We build robot cells for welding, machine tending and palletising, and fit each one to its customer's hall.
We need a standard set of travel axes for six-axis arms: an overhead gantry with two carriages, a covered floor track and an open floor track.

1. Volume is 60 sets a year, at a middle price. Accuracy and uptime come before the last saving.
2. Payload, arm included: 500 kg on each overhead carriage, 1,000 kg on each floor carriage. Its centre of mass lies up to 600 mm from the arm's foot, in any direction.
3. Every carriage runs at 1.5 m/s, accelerates at 1.5 m/s² fully loaded, and returns to a place from the same side within 0.1 mm.
4. Working travel: 5 m for a sideways-facing overhead arm while the other is parked; 2.2 m for the other, which hangs foot up; 3.8 m covered; 3.6 m open.
5. The hanging arm's foot is at least 2.0 m above the floor. Workpieces need 3 m free between supports.
6. Arm feet stand at most 400 mm high on the open track and 800 mm on the covered one.
7. Without arms, the gantry stays within 10.5 m length and 3.8 m height, and each floor track within 7 m length.
8. Floors vary by ±5 mm. No lift on site may exceed 3 t.
9. Spatter and grinding dust fall on the covered track. None may fall on its guides or drive.
10. Arm feet have four 22 mm holes on 460 x 410 mm and two 16 mm pin holes 500 mm apart. Other makes will follow, without rework of the carriages.
11. Each arm's 18 mm power cable and 12 mm feedback cable travel with it. Its cabinet supplies 400 V servo power and 24 V.
12. A loaded carriage that hits its end, or the other carriage, at full speed must not break the structure. ISO 10218-2 applies.
13. Guides last 10,000 km and are greased while running. Motors are changed with the arm in place.

The designer's answer:

## What the loads ask for

A 500 kg payload is 4.9 kN, and 600 mm of offset makes it 2.9 kN m. On the floor it is 9.8 kN and 5.9 kN m. I estimate the carriages at 390 kg each overhead, 870 kg covered and 365 kg open. A full-speed crash then carries ½ × 1,870 × 1.5² = 2.1 kJ on the covered track, and 1.0 kJ for each overhead carriage.

## Rack or screw

A 50 mm ball screw with 40 mm lead would turn at 2,250 rpm for 1.5 m/s. Over 5.8 m it whirls at roughly 250 rpm, so it is out. A rack has no such limit, can be joined, and lets each carriage carry its own motor. All axes use a module 3 helical rack and a 30-tooth pinion: 300 mm a turn. Through a 10:1 planetary gearbox, 3,000 rpm gives 1.5 m/s.

| Axis | Moving mass | Force at 1.5 m/s² | Drive, rated / peak |
|---|---|---|---|
| Each overhead carriage | 890 kg | 1.3 kN | 1.59 / 4.78 kN |
| Covered | 1,870 kg | 2.8 kN | 2.53 / 7.58 kN |
| Open | 1,365 kg | 2.0 kN | 2.53 / 7.58 kN |

Force is motor torque × 10 × 0.95 / 47.7 mm, with 8 N m overhead and 12.7 N m on the floor. Friction and rotor inertia come on top, and the peak leaves room for them. A motor exceeds its rating, if at all, only while it changes speed, for about 1 s.

## A beam for two arms

Both overhead carriages may meet in one bay: 17.5 kN.

| Beam | Sag at mid-span | Verdict |
|---|---|---|
| 300 x 300 x 12 tube, 4.2 m spans | 0.70 mm | no high seat for a second rail |
| The same with a 200 x 250 x 12 tube on top | 0.18 mm | chosen |
| That pair on two columns, 8.4 m span | 1.5 mm | too soft |

Sag is FL³/48EI. Three columns 4.2 m apart leave 3.5 m between base plates.

The upper tube is flush at the back, so a 100 mm step at the front takes the end stops. The side carriage runs on a front rail and a top rail. Its payload hangs 878 mm before the top rail, which makes 4.3 kN m; over about 540 mm between the rails that is 8 kN, or 4 kN a block. The columns flare forward, and their front feet stand at 890 mm, just beyond the payload's centre at 873 mm.

The hanging arm could cantilever from the front rail, but this would twist the beam. I use a U round the beam, on front and rear rails, with its rack underneath. It cannot pass a column, so it keeps to one bay.

## Keeping spatter off the covered track

Bellows burn under spatter, and their folded packs would lengthen the bed. Instead a fixed 2 mm steel hood covers the whole bed. The deck runs below the hood's edges, and a saddle reaches round the hood to carry the arm. The price is height: the arm stands at 682 mm, against 358 mm on the open track, where it sits on the deck and folded guards shield the rails.

## Shapes that 60 sets a year allow

Castings over 5 m long would need patterns that this volume does not repay. Everything large is cut and welded, relieved, and machined only at its seats.

| Pieces | Material | Process and what it asks |
|---|---|---|
| Beam tubes; bed members 150 x 200 and 200 x 100 | S355 | sawn hollow section, with vents |
| Columns | S235 | 250 mm tube, 6 mm laser-cut flares |
| Rail and rack pads | S355 | 30 mm bar, milled after welding; frames straight within 4 mm |
| Carriage plates, 20 to 40 mm | S355 | laser or plasma; seats milled after welding |
| Arm adapters | S355 | 25 mm plate, faced both sides |
| Hood, guards, trays | DC01 | 2 to 3 mm, folded, powder-coated |
| Stop blocks, spacers, adjusters | C45 | sawn and machined |

Bought parts include size 35 rails (ball blocks overhead, rollers on the floor), racks, gearboxes, motors with brakes, buffers, chains, grease pumps and sensors.

The arm's screws go into the adapter alone, so a new make needs a new adapter, and shorter pins if its pin holes lie elsewhere. A set holds four adapters with their pins. The covered track has its own even before its arm comes: the saddle's threads, on 500 x 300 and 350 x 450 mm, would not take a foot drilled on 460 x 410 mm.

## Stopping before the steel does

A switch 380 mm before buffer touch limits speed to 0.5 m/s. The controller stops 70 mm before touch, and an overtravel switch trips at 50 mm. Laser sensors guard the gap between the overhead carriages. Two 1.5 kJ buffers take the covered carriage's 2.1 kJ, one takes an overhead carriage's 1.0 kJ, and two meet head-on for 2.0 kJ. The open track has one 2.3 kJ buffer an end for 1.5 kJ. The motors' rotors add an estimated 0.1 to 0.3 kJ, which the buffers can also hold.

## Cables and grease

Five cables run through each 170 x 64 mm chain: motor, encoder, signals, arm power and arm feedback. The side and covered chains glide on their own lower run, in guiding troughs, the covered one partly on folded rails; the other two run free. Each carriage's pump feeds its four blocks and a felt pinion on the rack.

## Building and servicing it

1. Level columns and beds on hollow M36 screws, bolt on the beam, then drill and bond the anchors through the screws. Only the middle column is pinned to the beam.
2. Lay rails and racks against milled shoulders, and run on the blocks. On the beds and the beam's rear face, the last length of rail follows the blocks.
3. Fit stops, cams and trays, then the carriages with their switches and bench-built drives. Set backlash with the push and pull screws.
4. Close hood and guards, fit the saddle, connect chains and cables, and seat the adapters and arms.

A floor motor has 52 mm behind it and needs 44 mm to leave its gearbox. On the covered track a hood section comes off first.

## Check against the brief

| Target | Verdict |
|---|---|
| 60 sets, middle price | process suits the volume; not costed |
| Payload | drives sized for it; stress at 600 mm offset to be worked out, loaded test to follow |
| 1.5 m/s, 1.5 m/s² | met on drive force, but only 0.5 m/s in the end zones and near the other overhead carriage; rms torque of the busiest cycle still to be calculated |
| 0.1 mm | to be tested |
| Travel | met: 5.6, 2.5, 4.3 and 4.1 m |
| Hanging foot 2.0 m; 3 m free | met: 2.2 m; 3.5 m |
| Floor arm feet | met: 358 and 682 mm |
| Space | met: gantry 9.4 m long, 3.39 m high; tracks 6.3 and 5.8 m |
| ±5 mm floor | met: the beds' screws allow 6 mm up, 10 mm down |
| 3 t lift | met: welded beam about 2.3 t, of which tubes 183 kg/m × 9.2 m = 1.7 t |
| Falling dust | met for guides, rack, gearbox and motor; missed for the covered track's motor cable, whose chain is open to spatter |
| Arm feet | met on all four carriages: M20 threads on 460 x 410 mm, pins 500 mm apart |
| Cables | met with cables made for bends of 8 diameters: the tightest chain has a radius of 150 mm, for an 18 mm cable |
| Crash | buffer energy met with the motors off, missed if one still pushes: 7.58 kN × 80 mm adds 0.6 kJ, so the open track needs up to 2.4 kJ of its 2.3 kJ, and the others have almost no reserve; larger buffers are needed; stops estimated at up to 190 MPa and the covered saddle at about 240 MPa, and its side screws may slip, so each side, which has one dowel near one end, needs a second near the other, all sized to hold alone: to be tested |
| ISO 10218-2 | risk assessment and safety circuits' performance levels open; to be validated in the cell |
| 10,000 km | floor guides estimated at 15,000 km, overhead ones not yet calculated; all to be tested |
| Greasing | met: an electric pump rides on each carriage |
| Motor change | met on the beam and the open track; on the covered track the 180 mm motor leaves through a 187 mm gap between strikers and hood beams, less 5.5 mm of sag, with its 35 mm power socket turned sideways: 1.5 mm is too little, so lower strikers or another way out must be drawn, then tested |

Weak spots:
- The hanging carriage's motor ends 1.82 m above the floor, so people must stay outside the fence, which isn't in the model and which the buyer has yet to confirm.
- The hood is open below 245 mm, so drifting dust is left to the blocks' scrapers. The rack has none and needs a wiper or a brush seal.
- The hood frame spans 5.49 m and sags about 5.5 mm under its 48 kg/m.
- The covered track's gearbox and pinion come out only with the saddle off.
- The troughs' walls are about 100 mm high, but two chain runs stack to 130 mm, so the upper run is guided over only part of its height. They must grow unless the chain's maker approves them.

One more: the covered track's chain lies outside the hood, open to spatter, which can burn into its 400 V motor cable. It must become a closed chain made for weld spatter, with covers over the bare cables at both its ends, before the covered track is released. Still to be worked out are a closed chain that fits the trough and bends to 175 mm with these cables, a cover at the fixed end below the upper run, which passes 8 mm over the connector, and one at the moving end that leaves the arm's plug within reach. The model still lacks both the closed chain and these covers.

design.py (build123d, millimetres) builds the pieces and their assembly, and ends with product, the parts list, where each made piece names the folder of its shop programs. Its other words: bodies: what moves as one, the first standing still; joins: how the copies of a body hold; joints: a tree, each at 0 in the pose drawn; stops: copies that meet at the end of a range; loops: pins that close a linkage; couples: gears, screws, belts and cables; cables: drawn only; order: each copy with the way it comes from, and how far; show: about six seconds of the product at work; stands: false if it is held, hung or bolted down; mounted: what a wall, door or bench holds; yearly: how many are made in a year; spec: the ratings, loads, sizes and flows of such a product; drives: what moves each axis; tools: tool points with their payload. Part 1 of 5:

FILE: design.py
"""Rack-driven travel axes for six-axis arms: an overhead gantry with two carriages, a covered floor track and an open floor track."""

import math
from collections import defaultdict, namedtuple
from contextlib import contextmanager
from itertools import accumulate, pairwise

from build123d import *


# ---------------------------------------------------------------- standard parts
PITCH = {4: 0.7, 6: 1, 8: 1.25, 10: 1.5, 12: 1.75, 16: 2, 20: 2.5}  # metric coarse
CLEAR = {4: 4.5, 6: 6.6, 8: 9, 10: 11, 12: 13.5, 16: 17.5, 20: 22}  # ISO 273, medium
COUNTERBORE = {6: (11, 7), 8: (15, 9), 10: (18, 11), 12: (20, 13)}  # diameter, depth
CAP_HEAD = {4: (7, 3), 6: (10, 5), 8: (13, 6), 10: (16, 8), 12: (18, 10), 16: (24, 14), 20: (30, 17)}  # ISO 4762: diameter, key
BUTTON_HEAD = {6: (10.5, 3.3, 4)}  # ISO 7380: diameter, height, key
HEX_HEAD = {8: (13, 5.3), 12: (18, 7.5)}  # ISO 4017: across flats, height
NUT = {8: (13, 6.8), 20: (30, 18)}  # ISO 4032: across flats, height
WASHER = {6: (6.4, 12, 1.6), 12: (13, 24, 2.5), 20: (21, 37, 3)}  # ISO 7089
DOWEL_D, DOWEL_PRESS, PULL_DOWEL_L = 16, 15.98, 40  # m6 pins, and their P7 holes
DIAMOND_LAND, DIAMOND_ANGLE = 2, 60  # g6 head of the second pin between pieces that are reamed apart: it takes 0.2 of error in their distance
EYE_D = 10  # threads for lifting eyes in the heavy plates
CLINCH_HOLE = 8.7  # M6 self-clinching nut
FIT = 0.04  # play of pilots, slip dowels and running seats
EDGE = 0.5  # lead-in of bores and shaft ends
SKIM = 3  # milled off each seat of a carriage or column once it is welded and relieved

# Size 35 profile rail with long flanged blocks (ISO 12090), on balls overhead and on rollers in the floor tracks
RAIL_W, RAIL_H, RAIL_WAIST, RAIL_PITCH, RAIL_SINK = 34, 29, 25, 80, 12
RAIL_LONG, RAIL_SHORT, RAIL_FLOOR = 3680, 1840, 1760
BLOCK_H, BLOCK_GAP, BLOCK_W, BLOCK_BODY, BLOCK_FLANGE = 48, 7.5, 100, 68, 18
BLOCK_L, BLOCK_STEEL, NIPPLE_L, NIPPLE_DROP, SCRAPER_T = 138, 106, 12, 11, 7
BLOCK_HOLES = [(x, y) for x in (-31, 31) for y in (-41, 41)]
SCRAPER_HOLES, SCRAPER_THREAD = [(-BLOCK_L / 2, y, 38) for y in (-25, 25)], 12
SEAT_PLAY = 1  # one shoulder locates the blocks, and the one opposite stands back so far
SPACER_SEAT = (-BLOCK_W / 2 - SEAT_PLAY, BLOCK_W / 2)
PAD_W, PAD_SEAT, PAD_H = 60, 21, 25
PAD_BAR = 30  # rail and rack pads as welded on; the frame is straightened to within 4, so that seats and shoulders clean up
GUIDE_H = PAD_SEAT + BLOCK_H

# Module 3 helical rack, 29 x 29, 20 degrees, helix 19.53 degrees: 10 mm a tooth and 300 mm a turn
MODULE, TOOTH_PITCH, PRESSURE_ANGLE, BACKLASH = 3, 10, 20, 0.08
HELIX = math.acos(MODULE * math.pi / TOOTH_PITCH)
RACK_W, RACK_BACK, RACK_HOLE_UP, RACK_HOLE_PITCH = 29, 26, 9, 125
RACK_L, RACK_SHORT = 1000, 200
RACK_PAD_W, RACK_PAD_SEAT, RACK_PAD_H, RACK_PAD_DROP = 50, 20, 24, 5
PINION_TEETH, PINION_W, FELT_TEETH, FELT_W, FELT_X = 30, 31, 18, 25, 86
PINION_R, FELT_R = (teeth * TOOTH_PITCH / (2 * math.pi) for teeth in (PINION_TEETH, FELT_TEETH))
FELT_AT = (FELT_X, FELT_R - PINION_R)
FELT_HOLES = [(way * FELT_X, FELT_AT[1]) for way in (-1, 1)]  # it may run on either side

# Drives. Their frame: z along the shaft from the gearbox's face toward the pinion, the rack on the -y side.
Drive = namedtuple("Drive", "name frame pilot circle bolt shaft key box_l motor motor_pilot motor_circle motor_bolt motor_shaft motor_l plate clamps kw torque box_kg motor_kg")
OVERHEAD = Drive("Overhead", 115, 110, 130, 8, 32, 10, 180, 130, 110, 145, 8, 22, 290, (200, 340), (70, 135), 2.5, 8, 8, 13)
FLOOR = Drive("Floor", 142, 130, 165, 10, 40, 12, 170, 180, 114.3, 200, 12, 35, 235, (280, 180), (118, 68), 4, 12.7, 15, 22)
SUN_TEETH, PLANET_TEETH, RING_TEETH, EFFICIENCY, MOTOR_RPM = 12, 48, 108, 0.95, 3000
RATIO = 1 + RING_TEETH // SUN_TEETH
DRIVE_PLATE_T, ADJUST, PILOT_H, BOX_FLANGE, BOX_ADAPTER, MOTOR_FLANGE, ENCODER_CAP = 20, 3, 12, 16, 40, 15, 40
SHOULDER_Z, RACK_Z, KEY_L, KEY_H, END_WASHER_D, END_WASHER_T = 18, 93, 56, 8, 50, 10
PINION_Z = RACK_Z - (RACK_W + PINION_W) / 2
END_WASHER_SINK, KEY_SUNK, HUB_D, HUB_Z = 26.9, 5, 60, 28
SHRINK = {OVERHEAD: 0.03, FLOOR: 0.04}  # the pinion goes on at 180 C and holds over twice the peak torque by friction; the key backs it up in a crash
RING_Z, GEARS_Z, PLANET_PIN, TAPER_WALL, TAPER_W, TAPER_Z, INPUT_BEARING = (-62, -108), (-72, -98), 14, 30, 19, -39, (25, 47, 12)
MOTOR_SHAFT_Z, MOTOR_PILOT_H, MOTOR_BEARING, BRAKE_Z, CAP_D = -126, 5, (30, 15), (5, 42), 100
DRIVE_WINDOW, DRIVE_WINDOW_X = (190, 124, 35), 30
DRIVE_SEAT, DRIVE_SEAT_UP = (212, 444), 45  # milled into the side plate, under the drive plate and its adjuster
BRACKET_SLOTS = (70, 30)  # for the pinion's and the felt pinion's shafts
ADJUSTER, ADJUSTER_GAP, ADJUSTER_FIX, PUSH_X = (130, 24, 20), 6, 53, 26
BRACKET_L, BRACKET_T, BRACKET_UP, BRACKET_DOWN = 296, 22, 126, 90
RELIEF_X, RELIEF_DEPTH = (-65, 125), 70

# Travel limits, lubrication and wiring
SWITCH_D, SWITCH_L, SWITCH_PITCH, SWITCH_REACH, SWITCH_BAR, SWITCH_FIX = 18, 70, 40, 42, (195, 55, 12), (95, 120)  # M18 x 1
SWITCH_WINDOW = (116, 56)
CAM_W, CAM_H, CAM_LANE, CAM_FIX = 20, 20, 12.5, (-320, 90)
SWITCHES = [(-SWITCH_PITCH, -CAM_LANE), (0, CAM_LANE), (SWITCH_PITCH, -CAM_LANE)]  # overtravel, end zone, overtravel
END_ZONE, OVERTRAVEL = 380, 50  # how far before the buffer they trip: a loaded carriage stops in 340 from 1.5 m/s and in 40 from 0.5 m/s
GAP_SENSOR_Z, GAP_SENSOR_YS = 2510, (-340, -275)  # on the side carriage and on the hung one, each looking at the other
BUFFER_D, BIG_BUFFER_D, BUFFER_L, BUFFER_STUD = 100, 125, 100, 15
BUFFER_ROOM = 85  # every carriage can run on so far; its buffers give 80 at most
STRIKER = (35, 110, 120)
BUFFER_SEAT = (120, 210, 25)
STOP, STOP_AXIS, STOP_GRIP = (100, 110, 120), 65, 28
STOP_HOLES = [(x, y) for x in (-75, -25) for y in (-35, 35)]
PUMP_BODY, PUMP_TANK, PUMP_FIX, PUMP_OUTLET, LUG_T, PORT_L = (80, 80, 96), (100, 220), (52, -24), 70, 6, 8
DISTRIBUTOR, DISTRIBUTOR_FIX, OUTLET_PITCH, PORT_H, FELT_PORT_Z, FELT_AXLE = (100, 40, 20), 42, 14, 8, 58, 20
BOX, BOX_WALL, BOX_LID, BOX_FIX, GLAND_PITCH, GLAND_L, GLAND_H, TERMINAL_W = (150, 100, 60), 2, 10, 58, 18, 20, 37, 40
LID_FIX, BOX_BOSS, TERMINAL_FIX = (68, 43), 12, 41
PLUG, INLET, INLET_FIX, MOTOR_PLUG_H, MOTOR_PLUG_IN = (60, 100, 56), (120, 80, 30), (50, 31), 35, 30
CABLES = {"motor": (14, 40), "encoder": (9, 22), "signals": (9, 5), "arm power": (18, -17), "arm feedback": (12, -40)}  # diameter, lane in the chain
LEAD_D, TUBE_D, CABLE_PLAY = 5, 4, 3
EARTH_D, EARTH_LUG, EARTH_PORT_Z, EARTH_WAY = 4, (24, 6, 1.5), 6, (14, 13)  # 6 mm2, ring lug DIN 46234

# Trays and energy chains
TRAY_L, TRAY_W, TRAY_H, TRAY_T = 1300, 210, 80, 2.5
TROUGH_PLAY, TROUGH_H, TROUGH_LIP = 5, 90, 12  # a gliding chain's tray guides both runs, and its flared lips lead the loop in
TRAY_KERB = 30  # all the wall that a tray keeps where only the loop comes
TRAY_FIX, TRAY_FIX_Y, TRAY_PLUG_X, TRAY_CHAIN_X = 515, 60, -310, -130
TRAY_ARM, TRAY_ARM_MID = (50, 210, 20), 120
TRAY_ANGLE = (60, 335, 10)  # EN 10056 equal angle under the rear trays: leg, length, wall
STAND_IN, STAND_JACK_Y = 100, 85  # under the end of the covered track's tray
CHAIN_W, CHAIN_H, CHAIN_R, CHAIN_SIDE = 170, 64, 175, 12
LINK, LINK_PIN, LINK_PLAY, LINK_SLACK, CROSSBAR, CROSSBAR_SUNK = 90, 20, 0.2, 1, (40, 7), 4
LINK_SWING = 30
BRACKET_FIX, CHAIN_GLIDE, STRAIN_RELIEF = 65, 2.5, (12, 14)
GLIDE_YS = (48, 86, 69)  # foot, web and top of the glide rails
TOW_T = 6

# Levelling feet: a hollow M36 x 2 screw on a floor plate, jammed in the frame by a lock nut and held down by an M20 anchor, whose hole is drilled through it
FLOOR_PLATE, FLOOR_PLATE_T, ANCHOR_D, ANCHOR_H, ANCHOR_BUSH, ANCHOR_WAY = 90, 10, 20, 120, 23.5, 24
LOCK_NUT = (55, 14)  # DIN 936: across flats, height
SLEEVE_D, SLEEVE_PITCH, SLEEVE_L, SLEEVE_AF, SLEEVE_HEAD, SLEEVE_RELIEF = 36, 2, 70, 46, 14, (33, 4)
TAB_W, TAB_OUT, TAB_T, TAB_Z = 90, 40, 30, 26
FOOT_PAD_W, FOOT_PAD_T, FOOT_PAD_Z, FOOT_PAD_HS = 130, 20, 20, (80, 155)  # spreads a tab's moment over the tube's wall, to its corners
FOOT_WEB_H = 80  # in the open bed's members behind the end feet, whose pads stay under the connector

# Arm seats
ADAPTER = (560, 540, 25)
SEAT, SEAT_R = (ADAPTER[0] + 4, ADAPTER[1] + 4), 12  # the milled face under it
ADAPTER_HOLES = [(x, y) for x in (-250, 250) for y in (-150, 150)] + [(x, y) for x in (-175, 175) for y in (-225, 225)]
ARM_HOLES = [(x, y) for x in (-230, 230) for y in (-205, 205)]
SEAT_DOWELS, ADAPTER_JACKS = [(-250, 0), (250, 0)], [(0, -225), (0, 225)]  # M10 to jack it off its dowels
ARM_FOOT_T, ARM_SOCKET, SEAT_DOWEL_L, DOWEL_SUNK = 35, (290, 112), 60, 18

# ---------------------------------------------------------------- overhead gantry
COLUMN_PITCH, COLUMN_H, SHAFT, SHAFT_WALL, KNEE = 4200, 2400, 250, 8, 1320
COLUMN_XS = [k * COLUMN_PITCH for k in range(3)]
BASE_W, BASE_BACK, BASE_FRONT, BASE_T, BASE_Z, BASE_INSET = 700, 310, -940, 30, 20, 50
BASE_HOLES = [(x * (BASE_W / 2 - BASE_INSET), y) for x in (-1, 1) for y in (BASE_FRONT + BASE_INSET, BASE_BACK - BASE_INSET)]
FLARE_W, FLARE_BACK, FLARE_FRONT, FLARE_T = 500, 240, -790, 6
HEAD, HEAD_T, HEAD_BOLT, VENT_D = 360, 22, 150, 25
HEAD_HOLE_D = 24  # ISO 273, coarse
HEAD_HOLES = [(x * HEAD_BOLT, y * HEAD_BOLT) for x in (-1, 0, 1) for y in (-1, 0, 1) if x or y]
HEAD_DOWELS = [(-HEAD_BOLT, -HEAD_BOLT / 2), (HEAD_BOLT, HEAD_BOLT / 2)]  # fitted on the middle column only, which is the datum
HEAD_DOWEL_L, HEAD_DOWEL_SUNK = 36, 20
SEAT_HALF, SEAT_T, END_SEAT_REACH = 400, 25, 320
HEAD_Z = COLUMN_H - SEAT_T - HEAD_T
BEAM_X, BEAM_L, BEAM_WALL, CAP_T = -160, 9200, 12, 8
LOWER, UPPER_W, UPPER_H = 300, 200, 250
LOWER_Z, UPPER_Z, UPPER_Y = COLUMN_H + LOWER / 2, COLUMN_H + LOWER + UPPER_H / 2, (LOWER - UPPER_W) / 2
BEAM_TOP, UPPER_FACE = COLUMN_H + LOWER + UPPER_H, LOWER / 2 - UPPER_W
DIAPHRAGM_T, DIAPHRAGM_PLAY, SEAM_NOTCH = 10, 3, (60, 10)
DIAPHRAGM_XS = ((0, COLUMN_PITCH), (4680, 2 * COLUMN_PITCH + HEAD_BOLT))  # over the columns and beside the butt, each within the torch's reach from a tube's mouth
FACE_RAIL_Z, TOP_RAIL_Y, FACE_RACK_Z, FACE_CAM_Z = 2450, 5, 2625, 2530
REAR_RAIL_X, REAR_RAILS, UNDER_RACK_X, UNDER_RACK_Y = 4560, (1920, RAIL_SHORT), 4620, 65
TOP_TRAY_Y, TOP_TRAYS = 180, 7
REAR_TRAY_X, REAR_TRAY_Y, REAR_TRAY_Z, REAR_TRAYS, REAR_CHAIN_R = 5660, 380, 2640, 2, 150  # behind the top tray, with open air over its chain
SIDE_STOP_XS, SIDE_STOP_Z = (210, 8830), 2825

# Side carriage; x from the middle of its arm seat
SIDE_X, SIDE_SEAT_Z, SIDE_ENDS, SIDE_BOTTOM, SIDE_T = 2700, 2665, (-590, 345), 2330, 35
SIDE_BLOCKS, SIDE_DRIVE_X, SPACER, SPACER_LIP, ROOF_T, ROOF_DOWEL_SUNK = (-500, 255), -440, (110, 120, 57), 6, 30, 18
SIDE_FACE, SIDE_ROOF, SIDE_ROOF_BACK = SKIM - LOWER / 2 - GUIDE_H, BEAM_TOP + GUIDE_H + SPACER[2] - SKIM, TOP_RAIL_Y + SPACER[1] / 2
ROOF_SEAT_Y = TOP_RAIL_Y - SPACER[1] / 2 - 2
SIDE_EYES, ROOF_EYES = [(-540, 3000), (250, 3000)], [(-400, -120), (150, -120)]
GUSSET_T, GUSSET_BOTTOM, GUSSET_GAP = 25, 2760, 10
SIDE_DRIVE_Z, SIDE_DRIVE_T = FACE_RACK_Z + PINION_R, SIDE_FACE + LOWER / 2 + RACK_PAD_SEAT + RACK_Z - DRIVE_PLATE_T
SIDE_PUMP = (-400, 3023)
SIDE_SWITCH_X, SIDE_BOX, SIDE_DISTRIBUTOR, SIDE_TUBE_Z = -675, (-140, 3005), (-200, 2850), 2915
SIDE_TOW_X, SIDE_TOW_W, SIDE_TOW_FRONT, SIDE_LOOP_X = 280, 110, -150, 5545
SIDE_TOW_HOLES = [(x, y) for x in (-35, 35) for y in (-125, -75)]

# Hung carriage; x from the middle of its arm seat
HUNG_X, HUNG_RANGE, HUNG_ENDS, HUNG_W, HUNG_T = 7900, (-2640, 10), (-610, 320), 800, 35
HUNG_NOTCH, HUNG_DRIVE_X, HUNG_WINDOW, HUNG_STOP_Z, STOP_PAD_T = (40, 300), -450, (170, 200), 2490, 60
STOP_ARM, HUNG_BUFFER_Z = (80, 110, (2270, 2535)), 2325  # the buffers meet the posts just over the deck
HUNG_EYES = [(x, y) for x in (-320, 300) for y in (-180, 180)]
RISER_L, RISER_T, RISER_Y, RISER_WIDTHS = 200, 30, 105, (110, 60)
HUNG_DRIVE_Y, HUNG_DRIVE_Z = UNDER_RACK_Y - PINION_R, COLUMN_H - RACK_PAD_SEAT - RACK_Z
HUNG_TOP = HUNG_DRIVE_Z - RISER_T
POST_SEAT, POST_SEAT_Y = HUNG_TOP - SKIM, 204
POST_W, POST_D, POST_TOP, POST_BACK_T, POST_CHEEK_T, POST_FOOT_T = 140, 170, 2548, 25, 20, 22
POST_HOLES, POST_SWITCH_X, POST_BUFFER_OUT, POST_BUFFER_Z = [(x, y) for x in (-35, 35) for y in (75, 135)], 40, 65, SIDE_BOTTOM + STRIKER[1] / 2
POST_DOWELS = [(0, y) for y in sorted({y for _, y in POST_HOLES})]  # reamed through deck and foot together once the blocks run free
POST_XS, POST_Y = (HUNG_ENDS[0] + POST_W / 2, HUNG_ENDS[1] - POST_W / 2), LOWER / 2 + GUIDE_H - SKIM
GUARD_BUFFER_Y = -POST_Y - POST_BACK_T - POST_BUFFER_OUT
HUNG_TOW_X, HUNG_TOW_W, HUNG_TOW_T, HUNG_TOW_YS, HUNG_LOOP_X = -60, 200, 8, (310, 505), 8100
HUNG_TOW_HOLES = [(x, y) for x in (-75, 75) for y in (330, 380)]
HUNG_PUMP_Z, HUNG_BOX_Z, HUNG_DISTRIBUTOR = 2530, 2370, (100, 0)
# Both carriages share the front rail: the side carriage's 7.5 m between the beam's stops end where its buffer meets that of the hung one, wherever this stands; the gap sensors stop both before.
SIDE_RANGE = (SIDE_STOP_XS[0] + BUFFER_L - SIDE_X - SIDE_ENDS[0], HUNG_X + HUNG_ENDS[0] - 2 * BUFFER_L - SIDE_X - SIDE_ENDS[1])

# ---------------------------------------------------------------- floor tracks; x and y from the middle of the bed
BED_L, MEMBER_WALL, DECK_T, FLOOR_TRAYS = 5440, 10, 40, 4
Bed = namedtuple("Bed", "x y z member outer gauge cam_y rack_y rack_z tray_x")
OPEN = Bed(4060, -4670, 30, (150, 200), 435, 365, 304, 265, 215, -2550)
COVERED = Bed(3110, -2385, 20, (200, 100), 375, 325, 263, 215, 175, -2600)
TIES = {OPEN: (120, 40, 6), COVERED: (100, 50, 6)}
TIE_UP = 10  # over the members' undersides, so that their round corners leave no gap and the ties are welded all round
OPEN_TIE_TOP = OPEN.z + TIE_UP + TIES[OPEN][1]
MOTOR_ROOM = 52  # behind a floor motor, which leaves its gearbox after 44 and is then lifted out

# Open track; the carriage's x from the middle of its arm seat
OPEN_H, OPEN_END_T, OPEN_NOTCH, OPEN_SILL, TAIL_SILL, OPEN_FEET, OPEN_FOOT_PITCH = 350, 25, 235, 120, OPEN_TIE_TOP, 6, 1040
TAIL_OVERHANG = 440  # the last tray runs out over the tail plate, under the loop at the end of the stroke
GUARDS, GUARD_W, GUARD_T, GUARD_EDGE, GUARD_FIX_Z, GUARD_FIX_PITCH, GUARD_SEAM = 5, 100, 3, 188, 200, 430, 2
STOP_POST, STOP_POST_Y, STOP_POST_Z, OPEN_BUFFER_Z = (40, 150, 235), -210, 50, 222
INLET_X, INLET_Z, GROMMET_H = -2605, 145, 20
OPEN_X, OPEN_DECK, OPEN_DECK_W, OPEN_BLOCKS, OPEN_DRIVE_X = 3860, (-395, 688), 850, (-315, 345), 437
OPEN_EYES = [(x, y) for x, half in ((-370, 100), (640, 240)) for y in (-half, half)]
OPEN_STRIKERS = (-340, 620)
OPEN_SWITCH_X, OPEN_DISTRIBUTOR, OPEN_BOX_X, OPEN_PUMP_Z = 120, (150, 100), 620, 555
OPEN_TOW_MID, OPEN_TOW_L, OPEN_TOW_W, OPEN_TOW_FOOT, OPEN_TOW_KNEE, OPEN_TOW_EYE = 645, 190, 230, 86, 500, (440, 60)
OPEN_TOW_X, OPEN_TOW_LIP, OPEN_CHAIN_R, OPEN_LOOP_X = 722, 50, 225, 5760
OPEN_TOW_FIX = (25, 145)
OPEN_TOW_HOLES = [(OPEN_TOW_MID + i * OPEN_TOW_FIX[0], j * OPEN_TOW_FIX[1]) for i in (-1, 1) for j in (-1, 1)]

# Covered track; the carriage's x from the middle of its arm seat
HOOD_W, HOOD_FLAT, HOOD_EDGE, HOOD_EAVE, HOOD_TOP, HOOD_T, HOODS = 960, 520, 245, 485, 575, 2, 4
HOOD_CAP_T, HOOD_SEAM, HOOD_FIX, HOOD_FIX_Y, HOOD_FIX_Z, HOOD_R = 10, 2, 16, 100, 280, 7
RIB_W, RIB_T, RIB_EDGE, SPINE, SPINE_Y = 60, 6, 255, (60, 120, 4), 190
COVERED_END_T, COVERED_END_H, COVERED_ARCH, COVERED_TRAY_Y = 25, 330, (340, 50), -685
TRAY_OVERHANG, TROUGH_OVERHANG = 760, 240  # the last tray lies under the whole loop at the end of the stroke; its high walls end sooner
COVERED_BUFFERS = [(y, 200) for y in (-110, 110)]
CAP_HOLES = [(y, 290) for y in (-330, -110, 110, 330)]
COVERED_X, COVERED_DECK, COVERED_NOTCH, COVERED_BLOCKS, COVERED_SWITCH_X = 4090, (800, 1000), (50, 360), (-320, 320), -200
CABLE_SLOT, CABLE_SLOT_Y, TUBE_HOLE_X, TUBE_HOLE_D = (260, 60), -425, 210, 14
SADDLE_L, SADDLE_TOP, SADDLE_T, CHEEK_T, CHEEK_ENDS, APRON_T, APRON_GAP = 900, 660, 40, 30, (-740, 480), 20, 10
SADDLE_RIB_X = 195  # two more aprons brace the saddle under the arm's bolts
LEDGE, LEDGE_PLAY, LEDGE_LEAD, LEDGE_SEAT = 5, 0.05, 2, 15  # each cheek stands on the deck's milled edge by a milled step
COVERED_SEAT_Y = 377
COVERED_EYES, SADDLE_EYES = ([(i * x, j * y) for i in (-1, 1) for j in (-1, 1)] for x, y in ((300, 150), (380, 400)))
CHEEK_XS, CHEEK_DOWEL_X, CHEEK_EYES = (-370, -290, -210, 280, 370), 325, [(-380, 560), (380, 560)]  # M16, class 10.9; the dowels are reamed at assembly
CLAMP_AT, CLAMP_FIX, CLAMP_H, LEAD_PITCH = (-70, -380), 31, 51, 10
COVERED_PUMP, COVERED_BOX, COVERED_DISTRIBUTOR = (-215, 350), (-560, 280), (-260, 0)
COVERED_TOW, COVERED_TOW_TOP, COVERED_TOW_LIP, COVERED_TOW_FIX, COVERED_LOOP_X = (-160, 240), 285, 40, (150, 255), 5580
COVERED_TOW_WINDOW, COVERED_TOW_X, COVERED_PLUG_X = (50, 180, 70), 215, -20
TOW_RIB = (120, 30, 80)  # length at the shelf and at the top, height


# ================================================================ shared features
X, Y, Z = Vector(1, 0, 0), Vector(0, 1, 0), Vector(0, 0, 1)
UP, DOWN = (Align.CENTER, Align.CENTER, Align.MIN), (Align.CENTER, Align.CENTER, Align.MAX)


def frame(origin, x=X, z=Z):
    return Location(Plane(origin, x_dir=x, z_dir=z))


def spread(count, pitch, middle=0):
    return [middle + (k - (count - 1) / 2) * pitch for k in range(count)]


def corners(x, y):
    return [(i * x, j * y) for i in (-1, 1) for j in (-1, 1)]


def level(points, z):
    return [(x, y, z) for x, y in points]


def mouths(points, way):
    return Locations(*[Location(Plane(p, z_dir=-way)) for p in points])


def holes(points, d, depth, way=-Z):
    with mouths(points, way):
        Cylinder(d / 2, depth, align=DOWN, mode=Mode.SUBTRACT)


def blind_threads(points, d, depth, way=-Z):
    holes(points, d, depth, way)
    holes(points, d - PITCH[d], depth + 2 * PITCH[d], way)


def dowel_holes(points, d, depth, way=-Z):
    with mouths(points, way):
        Cylinder(d / 2, depth, align=DOWN, mode=Mode.SUBTRACT)
        Cone(d / 2, d / 2 + EDGE, EDGE, align=DOWN, mode=Mode.SUBTRACT)


def blind_dowel_holes(points, d, depth, way=-Z):
    dowel_holes(points, d, depth, way)
    with mouths([Vector(p) + way * depth for p in points], way):
        Cone(0, d / 2, 0.3 * d, align=DOWN, mode=Mode.SUBTRACT)


def counterbores(points, d, depth, way=-Z, deeper=0):
    holes(points, CLEAR[d], depth, way)
    holes(points, COUNTERBORE[d][0], COUNTERBORE[d][1] + deeper, way)


def ring(outer, inner, z0, z1, mode=Mode.ADD):
    with BuildSketch(Plane.XY.offset(min(z0, z1))) as annulus:
        Circle(outer / 2)
        if inner:
            Circle(inner / 2, mode=Mode.SUBTRACT)
    return extrude(annulus.sketch, abs(z1 - z0), mode=mode)


def block(xs, ys, zs, mode=Mode.ADD):
    with Locations((min(xs), min(ys), min(zs))):
        Box(abs(xs[1] - xs[0]), abs(ys[1] - ys[0]), abs(zs[1] - zs[0]), align=Align.MIN, mode=mode)


def both(half, middle=0):
    return middle - half, middle + half


def polygon(points, plane=Plane.XY):
    return plane * Face(Wire.make_polygon(points))


def turned(points):
    return revolve(polygon(points, Plane.XZ), Axis.Z)


def hexagon(across_flats, z0, z1, mode=Mode.ADD):
    with BuildSketch(Plane.XY.offset(z0)) as outline:
        RegularPolygon(across_flats / 2, 6, major_radius=False)
    extrude(outline.sketch, z1 - z0, mode=mode)


def hollow_section(w, h, wall, plane=Plane.YZ):
    """Cold-formed, EN 10219."""
    with BuildSketch(plane) as section:
        RectangleRounded(w, h, 2 * wall)
        RectangleRounded(w - 2 * wall, h - 2 * wall, wall, mode=Mode.SUBTRACT)
    return section.sketch


Fold = namedtuple("Fold", "line t radius")  # mid-line corners in (y, z), thickness, inner radius; the bends run along x


def folded_section(fold, x):
    with BuildSketch(Plane.YZ.offset(x)) as section:
        with BuildLine():
            FilletPolyline(*fold.line, radius=fold.radius + fold.t / 2)
        trace(line_width=fold.t)
    return section.sketch


# ================================================================ sizes that follow from the others
def member_top(bed):
    return bed.z + bed.member[1]


def member_y(bed):
    return bed.outer - bed.member[0] / 2


def deck_z(bed):
    return member_top(bed) + GUIDE_H - SKIM


def deck_shoulder(bed, side):
    """The blocks on the rack's side (1) are the datum."""
    return side * (bed.gauge - BLOCK_W / 2 - SEAT_PLAY * (side < 0))


def bracket_back(bed):
    return bed.rack_y - RACK_Z + DRIVE_PLATE_T + BRACKET_T


def tray_middles(start, count):
    return spread(count, TRAY_L, start + count * TRAY_L / 2)


def tray_supports(start, count):
    return [x + dx for x in tray_middles(start, count) for dx in both(TRAY_FIX)]


def cam_places(switch, travel, x, z):
    """Hand and frame of the cam at each end; its origin lies under the middle switch as the buffer is touched."""
    return [(way * round(x.X), frame(Vector(switch) + X * end, x, z)) for way, end in zip((-1, 1), travel)]


def cam_holes(hand):
    return [(hand * x, CAM_LANE) for x in CAM_FIX]


def cam_threads(cams):
    return [(place * Pos(hole)).position for hand, place in cams for hole in cam_holes(hand)]


def adjuster_y(drive):
    return drive.plate[1] / 2 + ADJUSTER_GAP + ADJUSTER[1] / 2


def pump_holes(x, y):
    return [(x + dx, y + PUMP_FIX[1]) for dx in both(PUMP_FIX[0])]


def hood_line(inset, edge):
    """The hood's outline, moved inward."""
    half = math.atan2(HOOD_TOP - HOOD_EAVE, (HOOD_W - HOOD_FLAT) / 2) / 2
    right = [(HOOD_FLAT / 2 - inset * math.tan(half), HOOD_TOP - inset), (HOOD_W / 2 - inset, HOOD_EAVE - inset * math.tan(math.pi / 4 - half)), (HOOD_W / 2 - inset, edge)]
    return [(-y, z) for y, z in right[::-1]] + right


OPEN_RANGE = tuple(OPEN.x + way * (BED_L / 2 - STOP_POST[0] - BUFFER_L) - OPEN_X - lug for way, lug in zip((-1, 1), OPEN_STRIKERS))
COVERED_RANGE = tuple(COVERED.x - COVERED_X + way * (BED_L / 2 - BUFFER_L - COVERED_DECK[0] / 2 + COVERED_NOTCH[0] - STRIKER[0]) for way in (-1, 1))
HUNG_SWITCH_X = POST_XS[0] + POST_SWITCH_X + SWITCH_FIX[0]
SIDE_CAMS = cam_places((SIDE_X + SIDE_SWITCH_X, -LOWER / 2, FACE_CAM_Z), SIDE_RANGE, -X, -Y)
HUNG_CAMS = cam_places((HUNG_X + HUNG_SWITCH_X, LOWER / 2, FACE_CAM_Z), HUNG_RANGE, X, Y)
BED_CAMS = {bed: cam_places((x - bed.x, bed.cam_y, member_top(bed)), travel, way, Z)
            for bed, x, travel, way in ((OPEN, OPEN_X + OPEN_SWITCH_X, OPEN_RANGE, X), (COVERED, COVERED_X + COVERED_SWITCH_X, COVERED_RANGE, -X))}
SIDE_STOPS = [frame((x, UPPER_FACE, SIDE_STOP_Z), way * X, -Y) for x, way in zip(SIDE_STOP_XS, (1, -1))]
HUNG_STOPS = [frame((HUNG_X + end + limit - way * BUFFER_L, LOWER / 2 + STOP_PAD_T, HUNG_STOP_Z), way * X, Y) for end, limit, way in zip(HUNG_ENDS, HUNG_RANGE, (1, -1))]
STOP_ARMS = [frame((stop.position.X, stop.position.Y + STOP_ARM[1] / 2, 0), way * X) for stop, way in zip(HUNG_STOPS, (1, -1))]
HOOD_L = BED_L + 2 * COVERED_END_T
HOOD_PITCH, GUARD_PITCH = TRAY_L, BED_L // GUARDS
TERMINAL_HOLES = [(x, 0) for x in both(TERMINAL_FIX)]
GUARD_XS = spread(3, GUARD_FIX_PITCH)
OPEN_TOP, COVERED_TOP = deck_z(OPEN) + DECK_T, deck_z(COVERED) + DECK_T
OPEN_FLOOR, COVERED_FLOOR, TOP_FLOOR, REAR_FLOOR = (z + TRAY_T for z in (OPEN_TIE_TOP, TAB_Z + TAB_T, BEAM_TOP + TRAY_ARM[2], REAR_TRAY_Z))
CHEEK_IN, CHEEK_Z, LEDGE_H = COVERED_DECK[1] / 2 - LEDGE, deck_z(COVERED), DECK_T - SKIM
CHEEK_Y, STAND_X = CHEEK_IN + CHEEK_T, TRAY_L / 2 + TRAY_OVERHANG - STAND_IN

# Energy chains: x of the fixed end's screws, the loop's middle and the moving end's screws; bend radius; height of the upper run over the lower
Chain = namedtuple("Chain", "fixed loop moving radius rise")
CHAIN_START = TRAY_L / 2 + TRAY_CHAIN_X
SIDE_CHAIN = Chain(BEAM_X + CHAIN_START, SIDE_LOOP_X, SIDE_X + SIDE_TOW_X, CHAIN_R, CHAIN_H + CHAIN_GLIDE)
HUNG_CHAIN = Chain(REAR_TRAY_X + CHAIN_START, HUNG_LOOP_X, HUNG_X + HUNG_TOW_X, REAR_CHAIN_R, 2 * REAR_CHAIN_R)
COVERED_CHAIN = Chain(COVERED.x + COVERED.tray_x + 2 * TRAY_L + CHAIN_START, COVERED_LOOP_X, COVERED_X + COVERED_TOW_X, CHAIN_R, CHAIN_H + CHAIN_GLIDE)
OPEN_CHAIN = Chain(OPEN.x + OPEN.tray_x + 2 * TRAY_L + CHAIN_START, OPEN_LOOP_X, OPEN_X + OPEN_TOW_X, OPEN_CHAIN_R, 2 * OPEN_CHAIN_R)
HUNG_SHELF, COVERED_SHELF, OPEN_SHELF = (floor + chain.rise + CHAIN_H for floor, chain in ((REAR_FLOOR, HUNG_CHAIN), (COVERED_FLOOR, COVERED_CHAIN), (OPEN_FLOOR, OPEN_CHAIN)))

TRAY_FOLD = Fold([(way * (TRAY_W - TRAY_T) / 2, z) for way, z in ((-1, TRAY_H), (-1, TRAY_T / 2), (1, TRAY_T / 2), (1, TRAY_H))], TRAY_T, TRAY_T)
TROUGH_SIDE = [((CHAIN_W + TROUGH_PLAY + TRAY_T) / 2 + flare, z) for flare, z in ((0, TRAY_T / 2), (0, TROUGH_H), (TROUGH_LIP, TROUGH_H + TROUGH_LIP))]
TROUGH_FOLD = Fold([(-y, z) for y, z in TROUGH_SIDE[::-1]] + TROUGH_SIDE, TRAY_T, TRAY_T)
GLIDE_FOLD = Fold([(GLIDE_YS[0], TRAY_T / 2), (GLIDE_YS[1], TRAY_T / 2), (GLIDE_YS[1], CHAIN_H - TRAY_T / 2), (GLIDE_YS[2], CHAIN_H - TRAY_T / 2)], TRAY_T, TRAY_T)
SHORT_GLIDE_X = (TRAY_PLUG_X - TRAY_FIX) / 2
GUARD_FOLD = Fold([(GUARD_T / 2, GUARD_EDGE), (GUARD_T / 2, OPEN_H - GUARD_T / 2), (-GUARD_W, OPEN_H - GUARD_T / 2)], GUARD_T, GUARD_T)
HOOD_FOLD = Fold(hood_line(HOOD_T / 2, HOOD_EDGE), HOOD_T, HOOD_R - HOOD_T)
RIB_FOLD = Fold(hood_line(HOOD_T + RIB_T / 2, RIB_EDGE), RIB_T, RIB_T)
HUNG_TOW_FOLD = Fold([(y, z + HUNG_TOW_T / 2) for y, z in ((HUNG_TOW_YS[0], POST_SEAT), (HUNG_TOW_YS[1] - HUNG_TOW_T / 2, POST_SEAT), (HUNG_TOW_YS[1] - HUNG_TOW_T / 2, HUNG_SHELF), (REAR_TRAY_Y - CHAIN_W / 2, HUNG_SHELF))],
                     HUNG_TOW_T, 2.5 * HUNG_TOW_T)
COVERED_TOW_FOLD = Fold([(-CHEEK_Y - TOW_T / 2, COVERED_TOW_TOP), (-CHEEK_Y - TOW_T / 2, COVERED_SHELF + TOW_T / 2), (COVERED_TRAY_Y - TRAY_W / 2, COVERED_SHELF + TOW_T / 2), (COVERED_TRAY_Y - TRAY_W / 2, COVERED_SHELF + COVERED_TOW_LIP)], TOW_T, TOW_T)
OPEN_TOW_FOLD = Fold([((OPEN_TOW_W - TOW_T) / 2, OPEN_SHELF), ((OPEN_TOW_W - TOW_T) / 2, OPEN_TOP + TOW_T / 2), (OPEN_TOW_W / 2 + OPEN_TOW_LIP, OPEN_TOP + TOW_T / 2)], TOW_T, TOW_T)


# ================================================================ fasteners
def shank(d, length, top=0):
    turned([(0, top), (d / 2, top), (d / 2, 0.6 - length), (d / 2 - 0.6, -length), (0, -length)])


def make_cap_screw(d, length):
    head, key = CAP_HEAD[d]
    with BuildPart() as screw:
        shank(d, length)
        turned([(0, 0), (head / 2, 0), (head / 2, 0.9 * d), (head / 2 - 0.1 * d, d), (0, d)])
        hexagon(key, 0.45 * d, d, Mode.SUBTRACT)
    return screw.part


def make_button_screw(d, length):
    head, height, key = BUTTON_HEAD[d]
    with BuildPart() as screw:
        shank(d, length)
        turned([(0, 0), (head / 2, 0), (head / 2, 0.15 * height), (0.4 * head, 0.65 * height), (0.25 * head, height), (0, height)])
        hexagon(key, 0.35 * height, height, Mode.SUBTRACT)
    return screw.part


def make_countersunk_screw(d, length):
    with BuildPart() as screw:
        shank(d, length)
        turned([(0, 0), (1.12 * d, 0), (d / 2, -0.62 * d), (0, -0.62 * d)])
        hexagon(2 * d / 3, -0.36 * d, 0, Mode.SUBTRACT)
    return screw.part


def make_hex_bolt(d, length):
    with BuildPart() as bolt:
        shank(d, length)
        hexagon(HEX_HEAD[d][0], 0, HEX_HEAD[d][1])
    return bolt.part


def make_nut(d):
    with BuildPart() as nut:
        hexagon(NUT[d][0], 0, NUT[d][1])
        Hole(d / 2)
    return nut.part


def make_washer(d):
    bore, outside, thickness = WASHER[d]
    with BuildPart() as washer:
        ring(outside, bore, 0, thickness)
    return washer.part


def make_clinch_nut():
    with BuildPart() as nut:
        ring(11, 6, 0, 4)
        ring(CLINCH_HOLE, 6, -0.9, 0)
    return nut.part


def make_dowel(length):
    with BuildPart() as pin:
        Cylinder(DOWEL_D / 2, length, align=UP)
        chamfer(pin.edges().filter_by(GeomType.CIRCLE), DOWEL_D / 10)
    return pin.part


def make_diamond_pin(length, sunk):
    """Round where it is pressed in; above that it bears on two lands only, toward +y and -y."""
    slope = math.tan(math.radians(DIAMOND_ANGLE / 2))
    tip = (DOWEL_D + DIAMOND_LAND / slope) / 2
    with BuildPart() as pin:
        add(make_dowel(length))
        with BuildSketch(Plane.XY.offset(sunk)):
            Circle(DOWEL_D)
            Polygon((tip * slope, 0), (0, tip), (-tip * slope, 0), (0, -tip), mode=Mode.SUBTRACT)
        extrude(amount=length - sunk, mode=Mode.SUBTRACT)
    return pin.part


def make_pull_dowel():
    with BuildPart() as pin:  # ISO 8735
        add(make_dowel(PULL_DOWEL_L))
        holes([(0, 0, PULL_DOWEL_L)], 8, DOWEL_D)
    return pin.part


def make_anchor():
    with BuildPart() as stud:
        shank(ANCHOR_D, ANCHOR_H)
        ring(ANCHOR_BUSH, 0, -ANCHOR_H, 2 * FLOOR_PLATE_T - ANCHOR_H)  # its centring bush
    return stud.part


# ================================================================ feet
def make_floor_plate():
    with BuildPart() as plate:
        with BuildSketch():
            RectangleRounded(FLOOR_PLATE, FLOOR_PLATE, FLOOR_PLATE / 4)
            Circle(ANCHOR_WAY / 2, mode=Mode.SUBTRACT)
        extrude(amount=FLOOR_PLATE_T)
    return plate.part


def make_levelling_screw():
    r, bore, (neck, relief) = SLEEVE_D / 2, ANCHOR_WAY / 2, SLEEVE_RELIEF
    with BuildPart() as sleeve:
        turned([(bore, 0), (r - 1.5, 0), (r, 1.5), (r, SLEEVE_L - relief), (neck / 2, SLEEVE_L - relief), (neck / 2, SLEEVE_L), (bore, SLEEVE_L)])
        hexagon(SLEEVE_AF, SLEEVE_L, SLEEVE_L + SLEEVE_HEAD)
        Hole(bore)
    return sleeve.part


def make_lock_nut():
    with BuildPart() as nut:
        hexagon(LOCK_NUT[0], 0, LOCK_NUT[1])
        Hole(SLEEVE_D / 2)
    return nut.part


def make_foot_pad(height):
    with BuildPart() as pad:
        with BuildSketch():
            RectangleRounded(FOOT_PAD_W, height, 10, align=(Align.CENTER, Align.MIN))
        extrude(amount=FOOT_PAD_T)
    return pad.part


def make_foot_web():
    with BuildPart() as web:
        with BuildSketch():
            RectangleRounded(OPEN.member[0] - 2 * MEMBER_WALL - DIAPHRAGM_PLAY, FOOT_WEB_H, 1.5 * MEMBER_WALL, align=(Align.CENTER, Align.MIN))
        extrude(amount=FOOT_PAD_T)
    return web.part


def make_foot_tab():
    with BuildPart() as tab:
        with BuildSketch():
            Circle(TAB_W / 2)
            split(bisect_by=Plane.XZ)
            Rectangle(TAB_W, TAB_OUT, align=(Align.CENTER, Align.MIN))
            Circle(SLEEVE_D / 2, mode=Mode.SUBTRACT)
        extrude(amount=TAB_T)
    return tab.part


def make_tray_foot():
    """A foot tab of the covered track that runs on under the tray."""
    tray = COVERED_TRAY_Y + COVERED.outer + FOOT_PAD_T + TAB_OUT
    with BuildPart() as tab:
        add(make_foot_tab())
        block(both(TRAY_ARM[0] / 2), (-SLEEVE_D, tray - TRAY_ARM_MID), (0, TAB_T))
        blind_threads([(0, y, TAB_T) for y in spread(3, TRAY_FIX_Y, tray)], 6, 14)
    return tab.part


def make_tray_stand():
    """It stands on the heads of two bolts, which level it."""
    with BuildPart() as stand:
        Box(*TRAY_ARM, align=DOWN)
        holes([(0, y, 0) for y in both(TRAY_FIX_Y)], 6, TRAY_ARM[2])
        holes([(0, y, 0) for y in both(STAND_JACK_Y)], 8, TRAY_ARM[2])
    return stand.part


# ================================================================ guides, racks and stops
def rail_holes(length):
    return [(x, 0) for x in spread(length // RAIL_PITCH, RAIL_PITCH)]


def rail_section(play=0):
    w, waist = RAIL_W / 2 + play, RAIL_WAIST / 2 + play
    right = [(w, -play), (w, 13), (waist, 17), (waist, 19.5), (w, 23), (w, RAIL_H - 1.5 + play), (w - 1.5, RAIL_H + play)]
    return polygon(right + [(-y, z) for y, z in right[::-1]], Plane.YZ)


def make_rail(length):
    with BuildPart() as rail:
        extrude(rail_section(), length / 2, both=True)
        holes(level(rail_holes(length), RAIL_H), CLEAR[8], RAIL_H)
        holes(level(rail_holes(length), RAIL_H), 14, RAIL_SINK)
    return rail.part


def make_rail_pad(length):
    with BuildPart() as pad:
        Box(length, PAD_W, PAD_H, align=UP)
        block(both(length / 2), (-RAIL_W / 2, PAD_W / 2), (PAD_SEAT, PAD_H), Mode.SUBTRACT)  # the rail's seat and shoulder
        holes(level(rail_holes(length), PAD_SEAT), 8, PAD_SEAT)
    return pad.part


def make_guide_block():
    with BuildPart() as guide:
        block(both(BLOCK_STEEL / 2), both(BLOCK_BODY / 2), (BLOCK_GAP, BLOCK_H))
        block(both(BLOCK_STEEL / 2), both(BLOCK_W / 2), (BLOCK_H - BLOCK_FLANGE, BLOCK_H))
        block(both(BLOCK_L / 2), both(BLOCK_BODY / 2 - 1), (BLOCK_GAP, BLOCK_H - 2))  # end caps with wipers
        with Locations(frame((BLOCK_L / 2, 0, BLOCK_H - NIPPLE_DROP), Y, X)):
            Cylinder(4, NIPPLE_L, align=UP)
        extrude(rail_section(0.05), BLOCK_L, both=True, mode=Mode.SUBTRACT)
        holes(level(BLOCK_HOLES, BLOCK_H), 10, BLOCK_FLANGE)
    return guide.part


def make_roller_block():
    with BuildPart() as guide:
        add(make_guide_block())
        holes(SCRAPER_HOLES, 4, SCRAPER_THREAD, X)
    return guide.part


def make_scraper():
    with BuildPart() as scraper:  # on the outer end of each block of the floor tracks
        block((-BLOCK_L / 2 - SCRAPER_T, -BLOCK_L / 2), both(BLOCK_BODY / 2 - 1), (BLOCK_GAP, BLOCK_H - 2))
        extrude(rail_section(0.05), BLOCK_L, both=True, mode=Mode.SUBTRACT)
        holes(SCRAPER_HOLES, CLEAR[4], SCRAPER_T, -X)
    return scraper.part


def rack_holes(length):
    return [(x, RACK_HOLE_UP - RACK_BACK) for x in spread(round(length / RACK_HOLE_PITCH), RACK_HOLE_PITCH)]


def make_rack(length):
    """Origin on the pitch line, in the face that is screwed down."""
    slope, lean = math.tan(math.radians(PRESSURE_ANGLE)) / math.cos(HELIX), RACK_W * math.tan(HELIX)
    gap = [(way * (TOOTH_PITCH / 4 + BACKLASH / 2 + y * slope), y) for way, y in ((-1, MODULE), (-1, -1.25 * MODULE), (1, -1.25 * MODULE), (1, MODULE))]
    teeth = [(x + dx - lean / 2, y) for x in spread(length // TOOTH_PITCH + 5, TOOTH_PITCH) for dx, y in gap]
    with BuildPart() as rack:
        outline = polygon([(teeth[0][0], -RACK_BACK), *teeth, (teeth[-1][0], -RACK_BACK)], Plane.XY.offset(-RACK_W))
        extrude(outline, math.hypot(lean, RACK_W), dir=(lean, 0, RACK_W))
        block(both(length / 2), both(RACK_W), both(2 * RACK_W), Mode.INTERSECT)
        counterbores(level(rack_holes(length), -RACK_W), 8, RACK_W, Z)
    return rack.part


def make_rack_pad(length):
    with BuildPart() as pad:
        block(both(length / 2), (-RACK_PAD_DROP, -RACK_PAD_DROP - RACK_PAD_W), (RACK_PAD_SEAT - RACK_PAD_H, RACK_PAD_SEAT))
        block(both(length / 2), (0, -RACK_BACK), (-RACK_PAD_H, 0), Mode.SUBTRACT)  # the rack's seat and shoulder
        holes(level(rack_holes(length), 0), 8, RACK_PAD_SEAT, Z)
    return pad.part


def make_buffer(d):
    with BuildPart() as buffer:
        turned([(0, 0), (d / 2, 0), (d / 2, 0.6 * BUFFER_L), (d / 4, BUFFER_L), (0, BUFFER_L)])
        shank(12, BUFFER_STUD)
    return buffer.part


def make_striker():
    with BuildPart() as striker:
        Box(*STRIKER, align=DOWN)
    return striker.part


def make_buffer_seat():
    """Stands out from the side plate, toward -x; y is the height."""
    (width, height, thickness), face = BUFFER_SEAT, SIDE_FACE - SIDE_T
    with BuildPart() as plate:
        block((-width, 0), (SIDE_BOTTOM, SIDE_BOTTOM + height), (0, thickness))
        holes([(GUARD_BUFFER_Y - face, POST_BUFFER_Z, thickness)], 12, thickness)
        holes([(GAP_SENSOR_YS[0] - face, GAP_SENSOR_Z, thickness)], SWITCH_D, thickness)
    return plate.part


def make_stop_pad():
    with BuildPart() as pad:  # brings the hung carriage's stop arms out past the column heads
        block((-STOP[0], 0), both(STOP[1] / 2), (-STOP_PAD_T, 0))
    return pad.part


def make_stop_arm():
    thickness, width, zs = STOP_ARM
    with BuildPart() as arm:
        block((-thickness, 0), both(width / 2), zs)
        blind_threads([(0, 0, HUNG_BUFFER_Z)], 12, BUFFER_STUD + 3, -X)
    return arm.part


def make_stop_block():
    length, width, height = STOP
    with BuildPart() as stop:
        block((-length, 0), both(width / 2), (0, height))
        holes(level(STOP_HOLES, height), CLEAR[12], height)
        holes(level(STOP_HOLES, height), COUNTERBORE[12][0], height - STOP_GRIP)
        blind_threads([(0, 0, STOP_AXIS)], 12, BUFFER_STUD + 3, -X)
    return stop.part


def make_stop_post():
    thickness, width, height = STOP_POST
    with BuildPart() as post:
        block((0, thickness), both(width / 2), (STOP_POST_Z, STOP_POST_Z + height))
        blind_threads([(thickness, 0, OPEN_BUFFER_Z)], 12, BUFFER_STUD + 3, -X)
    return post.part

def make_cam():
    """A long lane for the end-zone switch and a short one for the overtravel switch; the buffer lies toward +x."""
    end, edge = SWITCH_PITCH + BUFFER_ROOM, CAM_LANE + CAM_W / 2
    with BuildPart() as cam:
        block((-END_ZONE, end), both(CAM_W / 2, CAM_LANE), (0, CAM_H))
        block((SWITCH_PITCH - OVERTRAVEL, end), both(edge), (0, CAM_H))
        counterbores(level(cam_holes(1), CAM_H), 6, CAM_H)
    return cam.part


def make_mirrored_cam():
    with BuildPart() as cam:
        mirror(make_cam(), Plane.YZ)
    return cam.part


def make_switch_bar():
    length, width, thickness = SWITCH_BAR
    with BuildPart() as bar:
        block((-1.5 * SWITCH_PITCH, length - 1.5 * SWITCH_PITCH), both(width / 2), (0, thickness))
        holes(level(SWITCHES, thickness), SWITCH_D, thickness)
        holes([(x, 0, thickness) for x in SWITCH_FIX], 6, thickness)
    return bar.part


def make_switch():
    with BuildPart() as switch:
        ring(SWITCH_D, 0, SWITCH_REACH - SWITCH_L + 10, SWITCH_REACH)
        ring(12, 0, SWITCH_REACH - SWITCH_L, 0)  # M12 plug
        hexagon(24, -4, 0)  # lock nut
    return switch.part


# ================================================================ the drives
def bolt_square(circle):
    return corners(circle / math.sqrt(8), circle / math.sqrt(8))


def gear_radii(drive):
    """Pitch radii of sun, planet and ring."""
    return [0.42 * drive.frame * teeth / RING_TEETH for teeth in (SUN_TEETH, PLANET_TEETH, RING_TEETH)]


def planet_places(drive):
    sun, planet, _ = gear_radii(drive)
    return list(PolarLocations(sun + planet, 3))


def journal(drive):
    return 1.25 * drive.shaft


def motor_rear(drive):
    return -drive.box_l - drive.motor_l + ENCODER_CAP


def motor_plugs(drive):
    """Mouths of the power plug and the encoder plug."""
    return Vector(0, drive.motor / 2 + MOTOR_PLUG_H, motor_rear(drive) + MOTOR_PLUG_IN), Vector(0, CAP_D / 2 + MOTOR_PLUG_H, motor_rear(drive) - ENCODER_CAP / 2)


def clamp_screw_at(drive):
    return Vector(5, drive.motor_shaft / 2 + 6, 20 - drive.box_l)


def square(side, radius, z):
    with BuildSketch(Plane.XY.offset(z)) as outline:
        RectangleRounded(side, side, radius)
    return outline.sketch


def helical_wheel(teeth, z0, width):
    """Involute teeth; at half the width one of them points to -y."""
    r, twist = teeth * TOOTH_PITCH / (2 * math.pi), width * math.tan(HELIX) * 2 * math.pi / (teeth * TOOTH_PITCH)
    angle = math.atan(math.tan(math.radians(PRESSURE_ANGLE)) / math.cos(HELIX))
    base, root = r * math.cos(angle), r - 1.25 * MODULE
    involute = lambda a: math.tan(a) - a
    half = lambda q: (TOOTH_PITCH / 2 - BACKLASH) / (2 * r) + involute(angle) - involute(math.acos(min(base / q, 1)))
    low = max(base, root + 0.5)
    flank = [(root, half(low) + 0.3 / root)] + [(q, half(q)) for q in (low + (r + MODULE - low) * (k / 4) ** 1.5 for k in range(5))]
    edges = []
    for middle in (2 * math.pi * k / teeth - math.pi / 2 - twist / 2 for k in range(teeth)):
        rising, falling, following = ([(q * math.cos(middle + turn + way * a), q * math.sin(middle + turn + way * a), z0) for q, a in flank] for turn, way in ((0, -1), (0, 1), (2 * math.pi / teeth, -1)))
        edges += [Edge.make_spline(rising), Edge.make_line(rising[-1], falling[-1]), Edge.make_spline(falling[::-1]), Edge.make_line(falling[0], following[0])]
    return Solid.extrude_linear_with_rotation(Face(Wire(edges)), (0, 0, z0), (0, 0, width), math.degrees(twist))


def key_shape(drive, mode=Mode.ADD):
    with BuildSketch(Plane.XZ.offset(KEY_SUNK - drive.shaft / 2)) as outline:
        with Locations((0, (HUB_Z + PINION_Z + PINION_W) / 2)):
            SlotOverall(KEY_L, drive.key, rotation=90)
    extrude(outline.sketch, -KEY_H, mode=mode)


def make_key(drive):
    with BuildPart() as key:  # DIN 6885 A
        key_shape(drive)
    return key.part


def make_pinion(drive):
    with BuildPart() as pinion:
        add(helical_wheel(PINION_TEETH, PINION_Z, PINION_W))
        ring(HUB_D, 0, HUB_Z, PINION_Z)
        ring(drive.shaft - SHRINK[drive], 0, 0, RACK_Z + PINION_W, Mode.SUBTRACT)
        block(both(drive.key / 2), (0, drive.shaft / 2 + KEY_H - KEY_SUNK + 0.3), (0, RACK_Z + PINION_W), Mode.SUBTRACT)
    return pinion.part


def make_pinion_spacer(drive):
    r, bore, length = journal(drive) / 2 + 2, drive.shaft / 2 + 0.1, HUB_Z - SHOULDER_Z
    with BuildPart() as spacer:
        turned([(bore + EDGE, 0), (r - EDGE, 0), (r, EDGE), (r, length - EDGE), (r - EDGE, length), (bore + EDGE, length), (bore, length - EDGE), (bore, EDGE)])
    return spacer.part


def make_end_washer():
    r, bore = END_WASHER_D / 2, CLEAR[12] / 2
    with BuildPart() as washer:  # countersunk for ISO 10642 M12
        turned([(bore, 0), (r - EDGE, 0), (r, EDGE), (r, END_WASHER_T - EDGE), (r - EDGE, END_WASHER_T), (END_WASHER_SINK / 2, END_WASHER_T), (bore, END_WASHER_T - END_WASHER_SINK / 2 + bore)])
    return washer.part


def make_felt_axle():
    start = PINION_Z + (PINION_W - FELT_W) / 2
    with BuildPart() as axle:
        ring(10, 0, DRIVE_PLATE_T - 14, DRIVE_PLATE_T)
        hexagon(FELT_AXLE, DRIVE_PLATE_T, start - 0.2)
        ring(12, 0, DRIVE_PLATE_T, start + FELT_W + 1)
        ring(FELT_AXLE, 0, start + FELT_W + 0.2, start + FELT_W + 2.2)
    return axle.part


def make_felt_pinion():
    with BuildPart() as wheel:
        add(helical_wheel(FELT_TEETH, PINION_Z + (PINION_W - FELT_W) / 2, FELT_W))
        ring(12.1, 0, 0, 2 * RACK_Z, Mode.SUBTRACT)
    return wheel.part


def make_gearbox_front(drive):
    d = journal(drive)
    with BuildPart() as housing:
        extrude(square(drive.frame, 8, 0), -BOX_FLANGE)
        ring(drive.frame - 4, 0, RING_Z[0], 0)
        turned([(0, 0), (drive.pilot / 2 - FIT / 2, 0), (drive.pilot / 2 - FIT / 2, PILOT_H - 1), (drive.pilot / 2 - 1, PILOT_H), (0, PILOT_H)])
        ring(d + 22, 0, RING_Z[0], PILOT_H, Mode.SUBTRACT)
        ring(d + TAPER_WALL, 0, -TAPER_W, 0, Mode.SUBTRACT)
        ring(d + TAPER_WALL, 0, RING_Z[0], TAPER_Z, Mode.SUBTRACT)
        holes(level(bolt_square(drive.circle), 0), drive.bolt, BOX_FLANGE)
    return housing.part


def make_ring_gear(drive):
    with BuildPart() as gear:
        ring(drive.frame - 4, 2 * gear_radii(drive)[2], *RING_Z)
    return gear.part


def make_gearbox_adapter(drive):
    with BuildPart() as housing:
        ring(drive.frame - 4, 0, RING_Z[1], -drive.box_l)
        extrude(square(drive.motor, 8, -drive.box_l), BOX_ADAPTER)
        ring(INPUT_BEARING[1], 0, RING_Z[1], -drive.box_l, Mode.SUBTRACT)
        ring(drive.motor_shaft + 40, 0, RING_Z[1] - INPUT_BEARING[2], -drive.box_l, Mode.SUBTRACT)
        ring(drive.motor_pilot + FIT, 0, -drive.box_l, MOTOR_PILOT_H + 1 - drive.box_l, Mode.SUBTRACT)
        holes(level(bolt_square(drive.motor_circle), -drive.box_l), drive.motor_bolt, 25, Z)
        holes([clamp_screw_at(drive)], 14, drive.motor, X)  # way in to the clamp hub's screw
    return housing.part


def make_planet_carrier(drive):
    d = journal(drive)
    with BuildPart() as carrier:
        turned([(0, RACK_Z), (drive.shaft / 2 - 1, RACK_Z), (drive.shaft / 2, RACK_Z - 1), (drive.shaft / 2, SHOULDER_Z), (d / 2, SHOULDER_Z), (d / 2, RING_Z[0]), (0, RING_Z[0])])
        ring(d + 10, 0, TAPER_Z - TAPER_W - 0.1, RING_Z[0] - 1)
        ring(2 * gear_radii(drive)[2] - 8, 0, RING_Z[0] - 1, GEARS_Z[0] + 0.2)
        with Locations(*[place * Pos(0, 0, GEARS_Z[1] - 0.2) for place in planet_places(drive)]):
            Cylinder(PLANET_PIN / 2, GEARS_Z[0] - GEARS_Z[1] + 1, align=UP)
            Cylinder(PLANET_PIN / 2 + 3, 2, align=DOWN)
        key_shape(drive, Mode.SUBTRACT)
        holes([(0, 0, RACK_Z)], 12, 28)
    return carrier.part


def make_planet(drive):
    with BuildPart() as gear:
        ring(2 * gear_radii(drive)[1] - 0.2, PLANET_PIN + FIT, *GEARS_Z)
    return gear.part


def make_sun_shaft(drive):
    hub, screw = RING_Z[1] - INPUT_BEARING[2] - 0.1, clamp_screw_at(drive)
    with BuildPart() as shaft:
        ring(2 * gear_radii(drive)[0], 0, GEARS_Z[0], RING_Z[1])
        ring(INPUT_BEARING[0], 0, RING_Z[1] + 4, hub)
        ring(drive.motor_shaft + 26, 0, hub, 8 - drive.box_l)
        ring(drive.motor_shaft, 0, MOTOR_SHAFT_Z + 1, -drive.box_l, Mode.SUBTRACT)
        block(both(1), (0, drive.motor), (MOTOR_SHAFT_Z - 4, -drive.box_l), Mode.SUBTRACT)  # slit of the clamp hub
        holes([screw], 11, drive.motor, X)
        holes([screw], CLEAR[6], screw.X, -X)
        holes([screw], 6, drive.motor, -X)
    return shaft.part
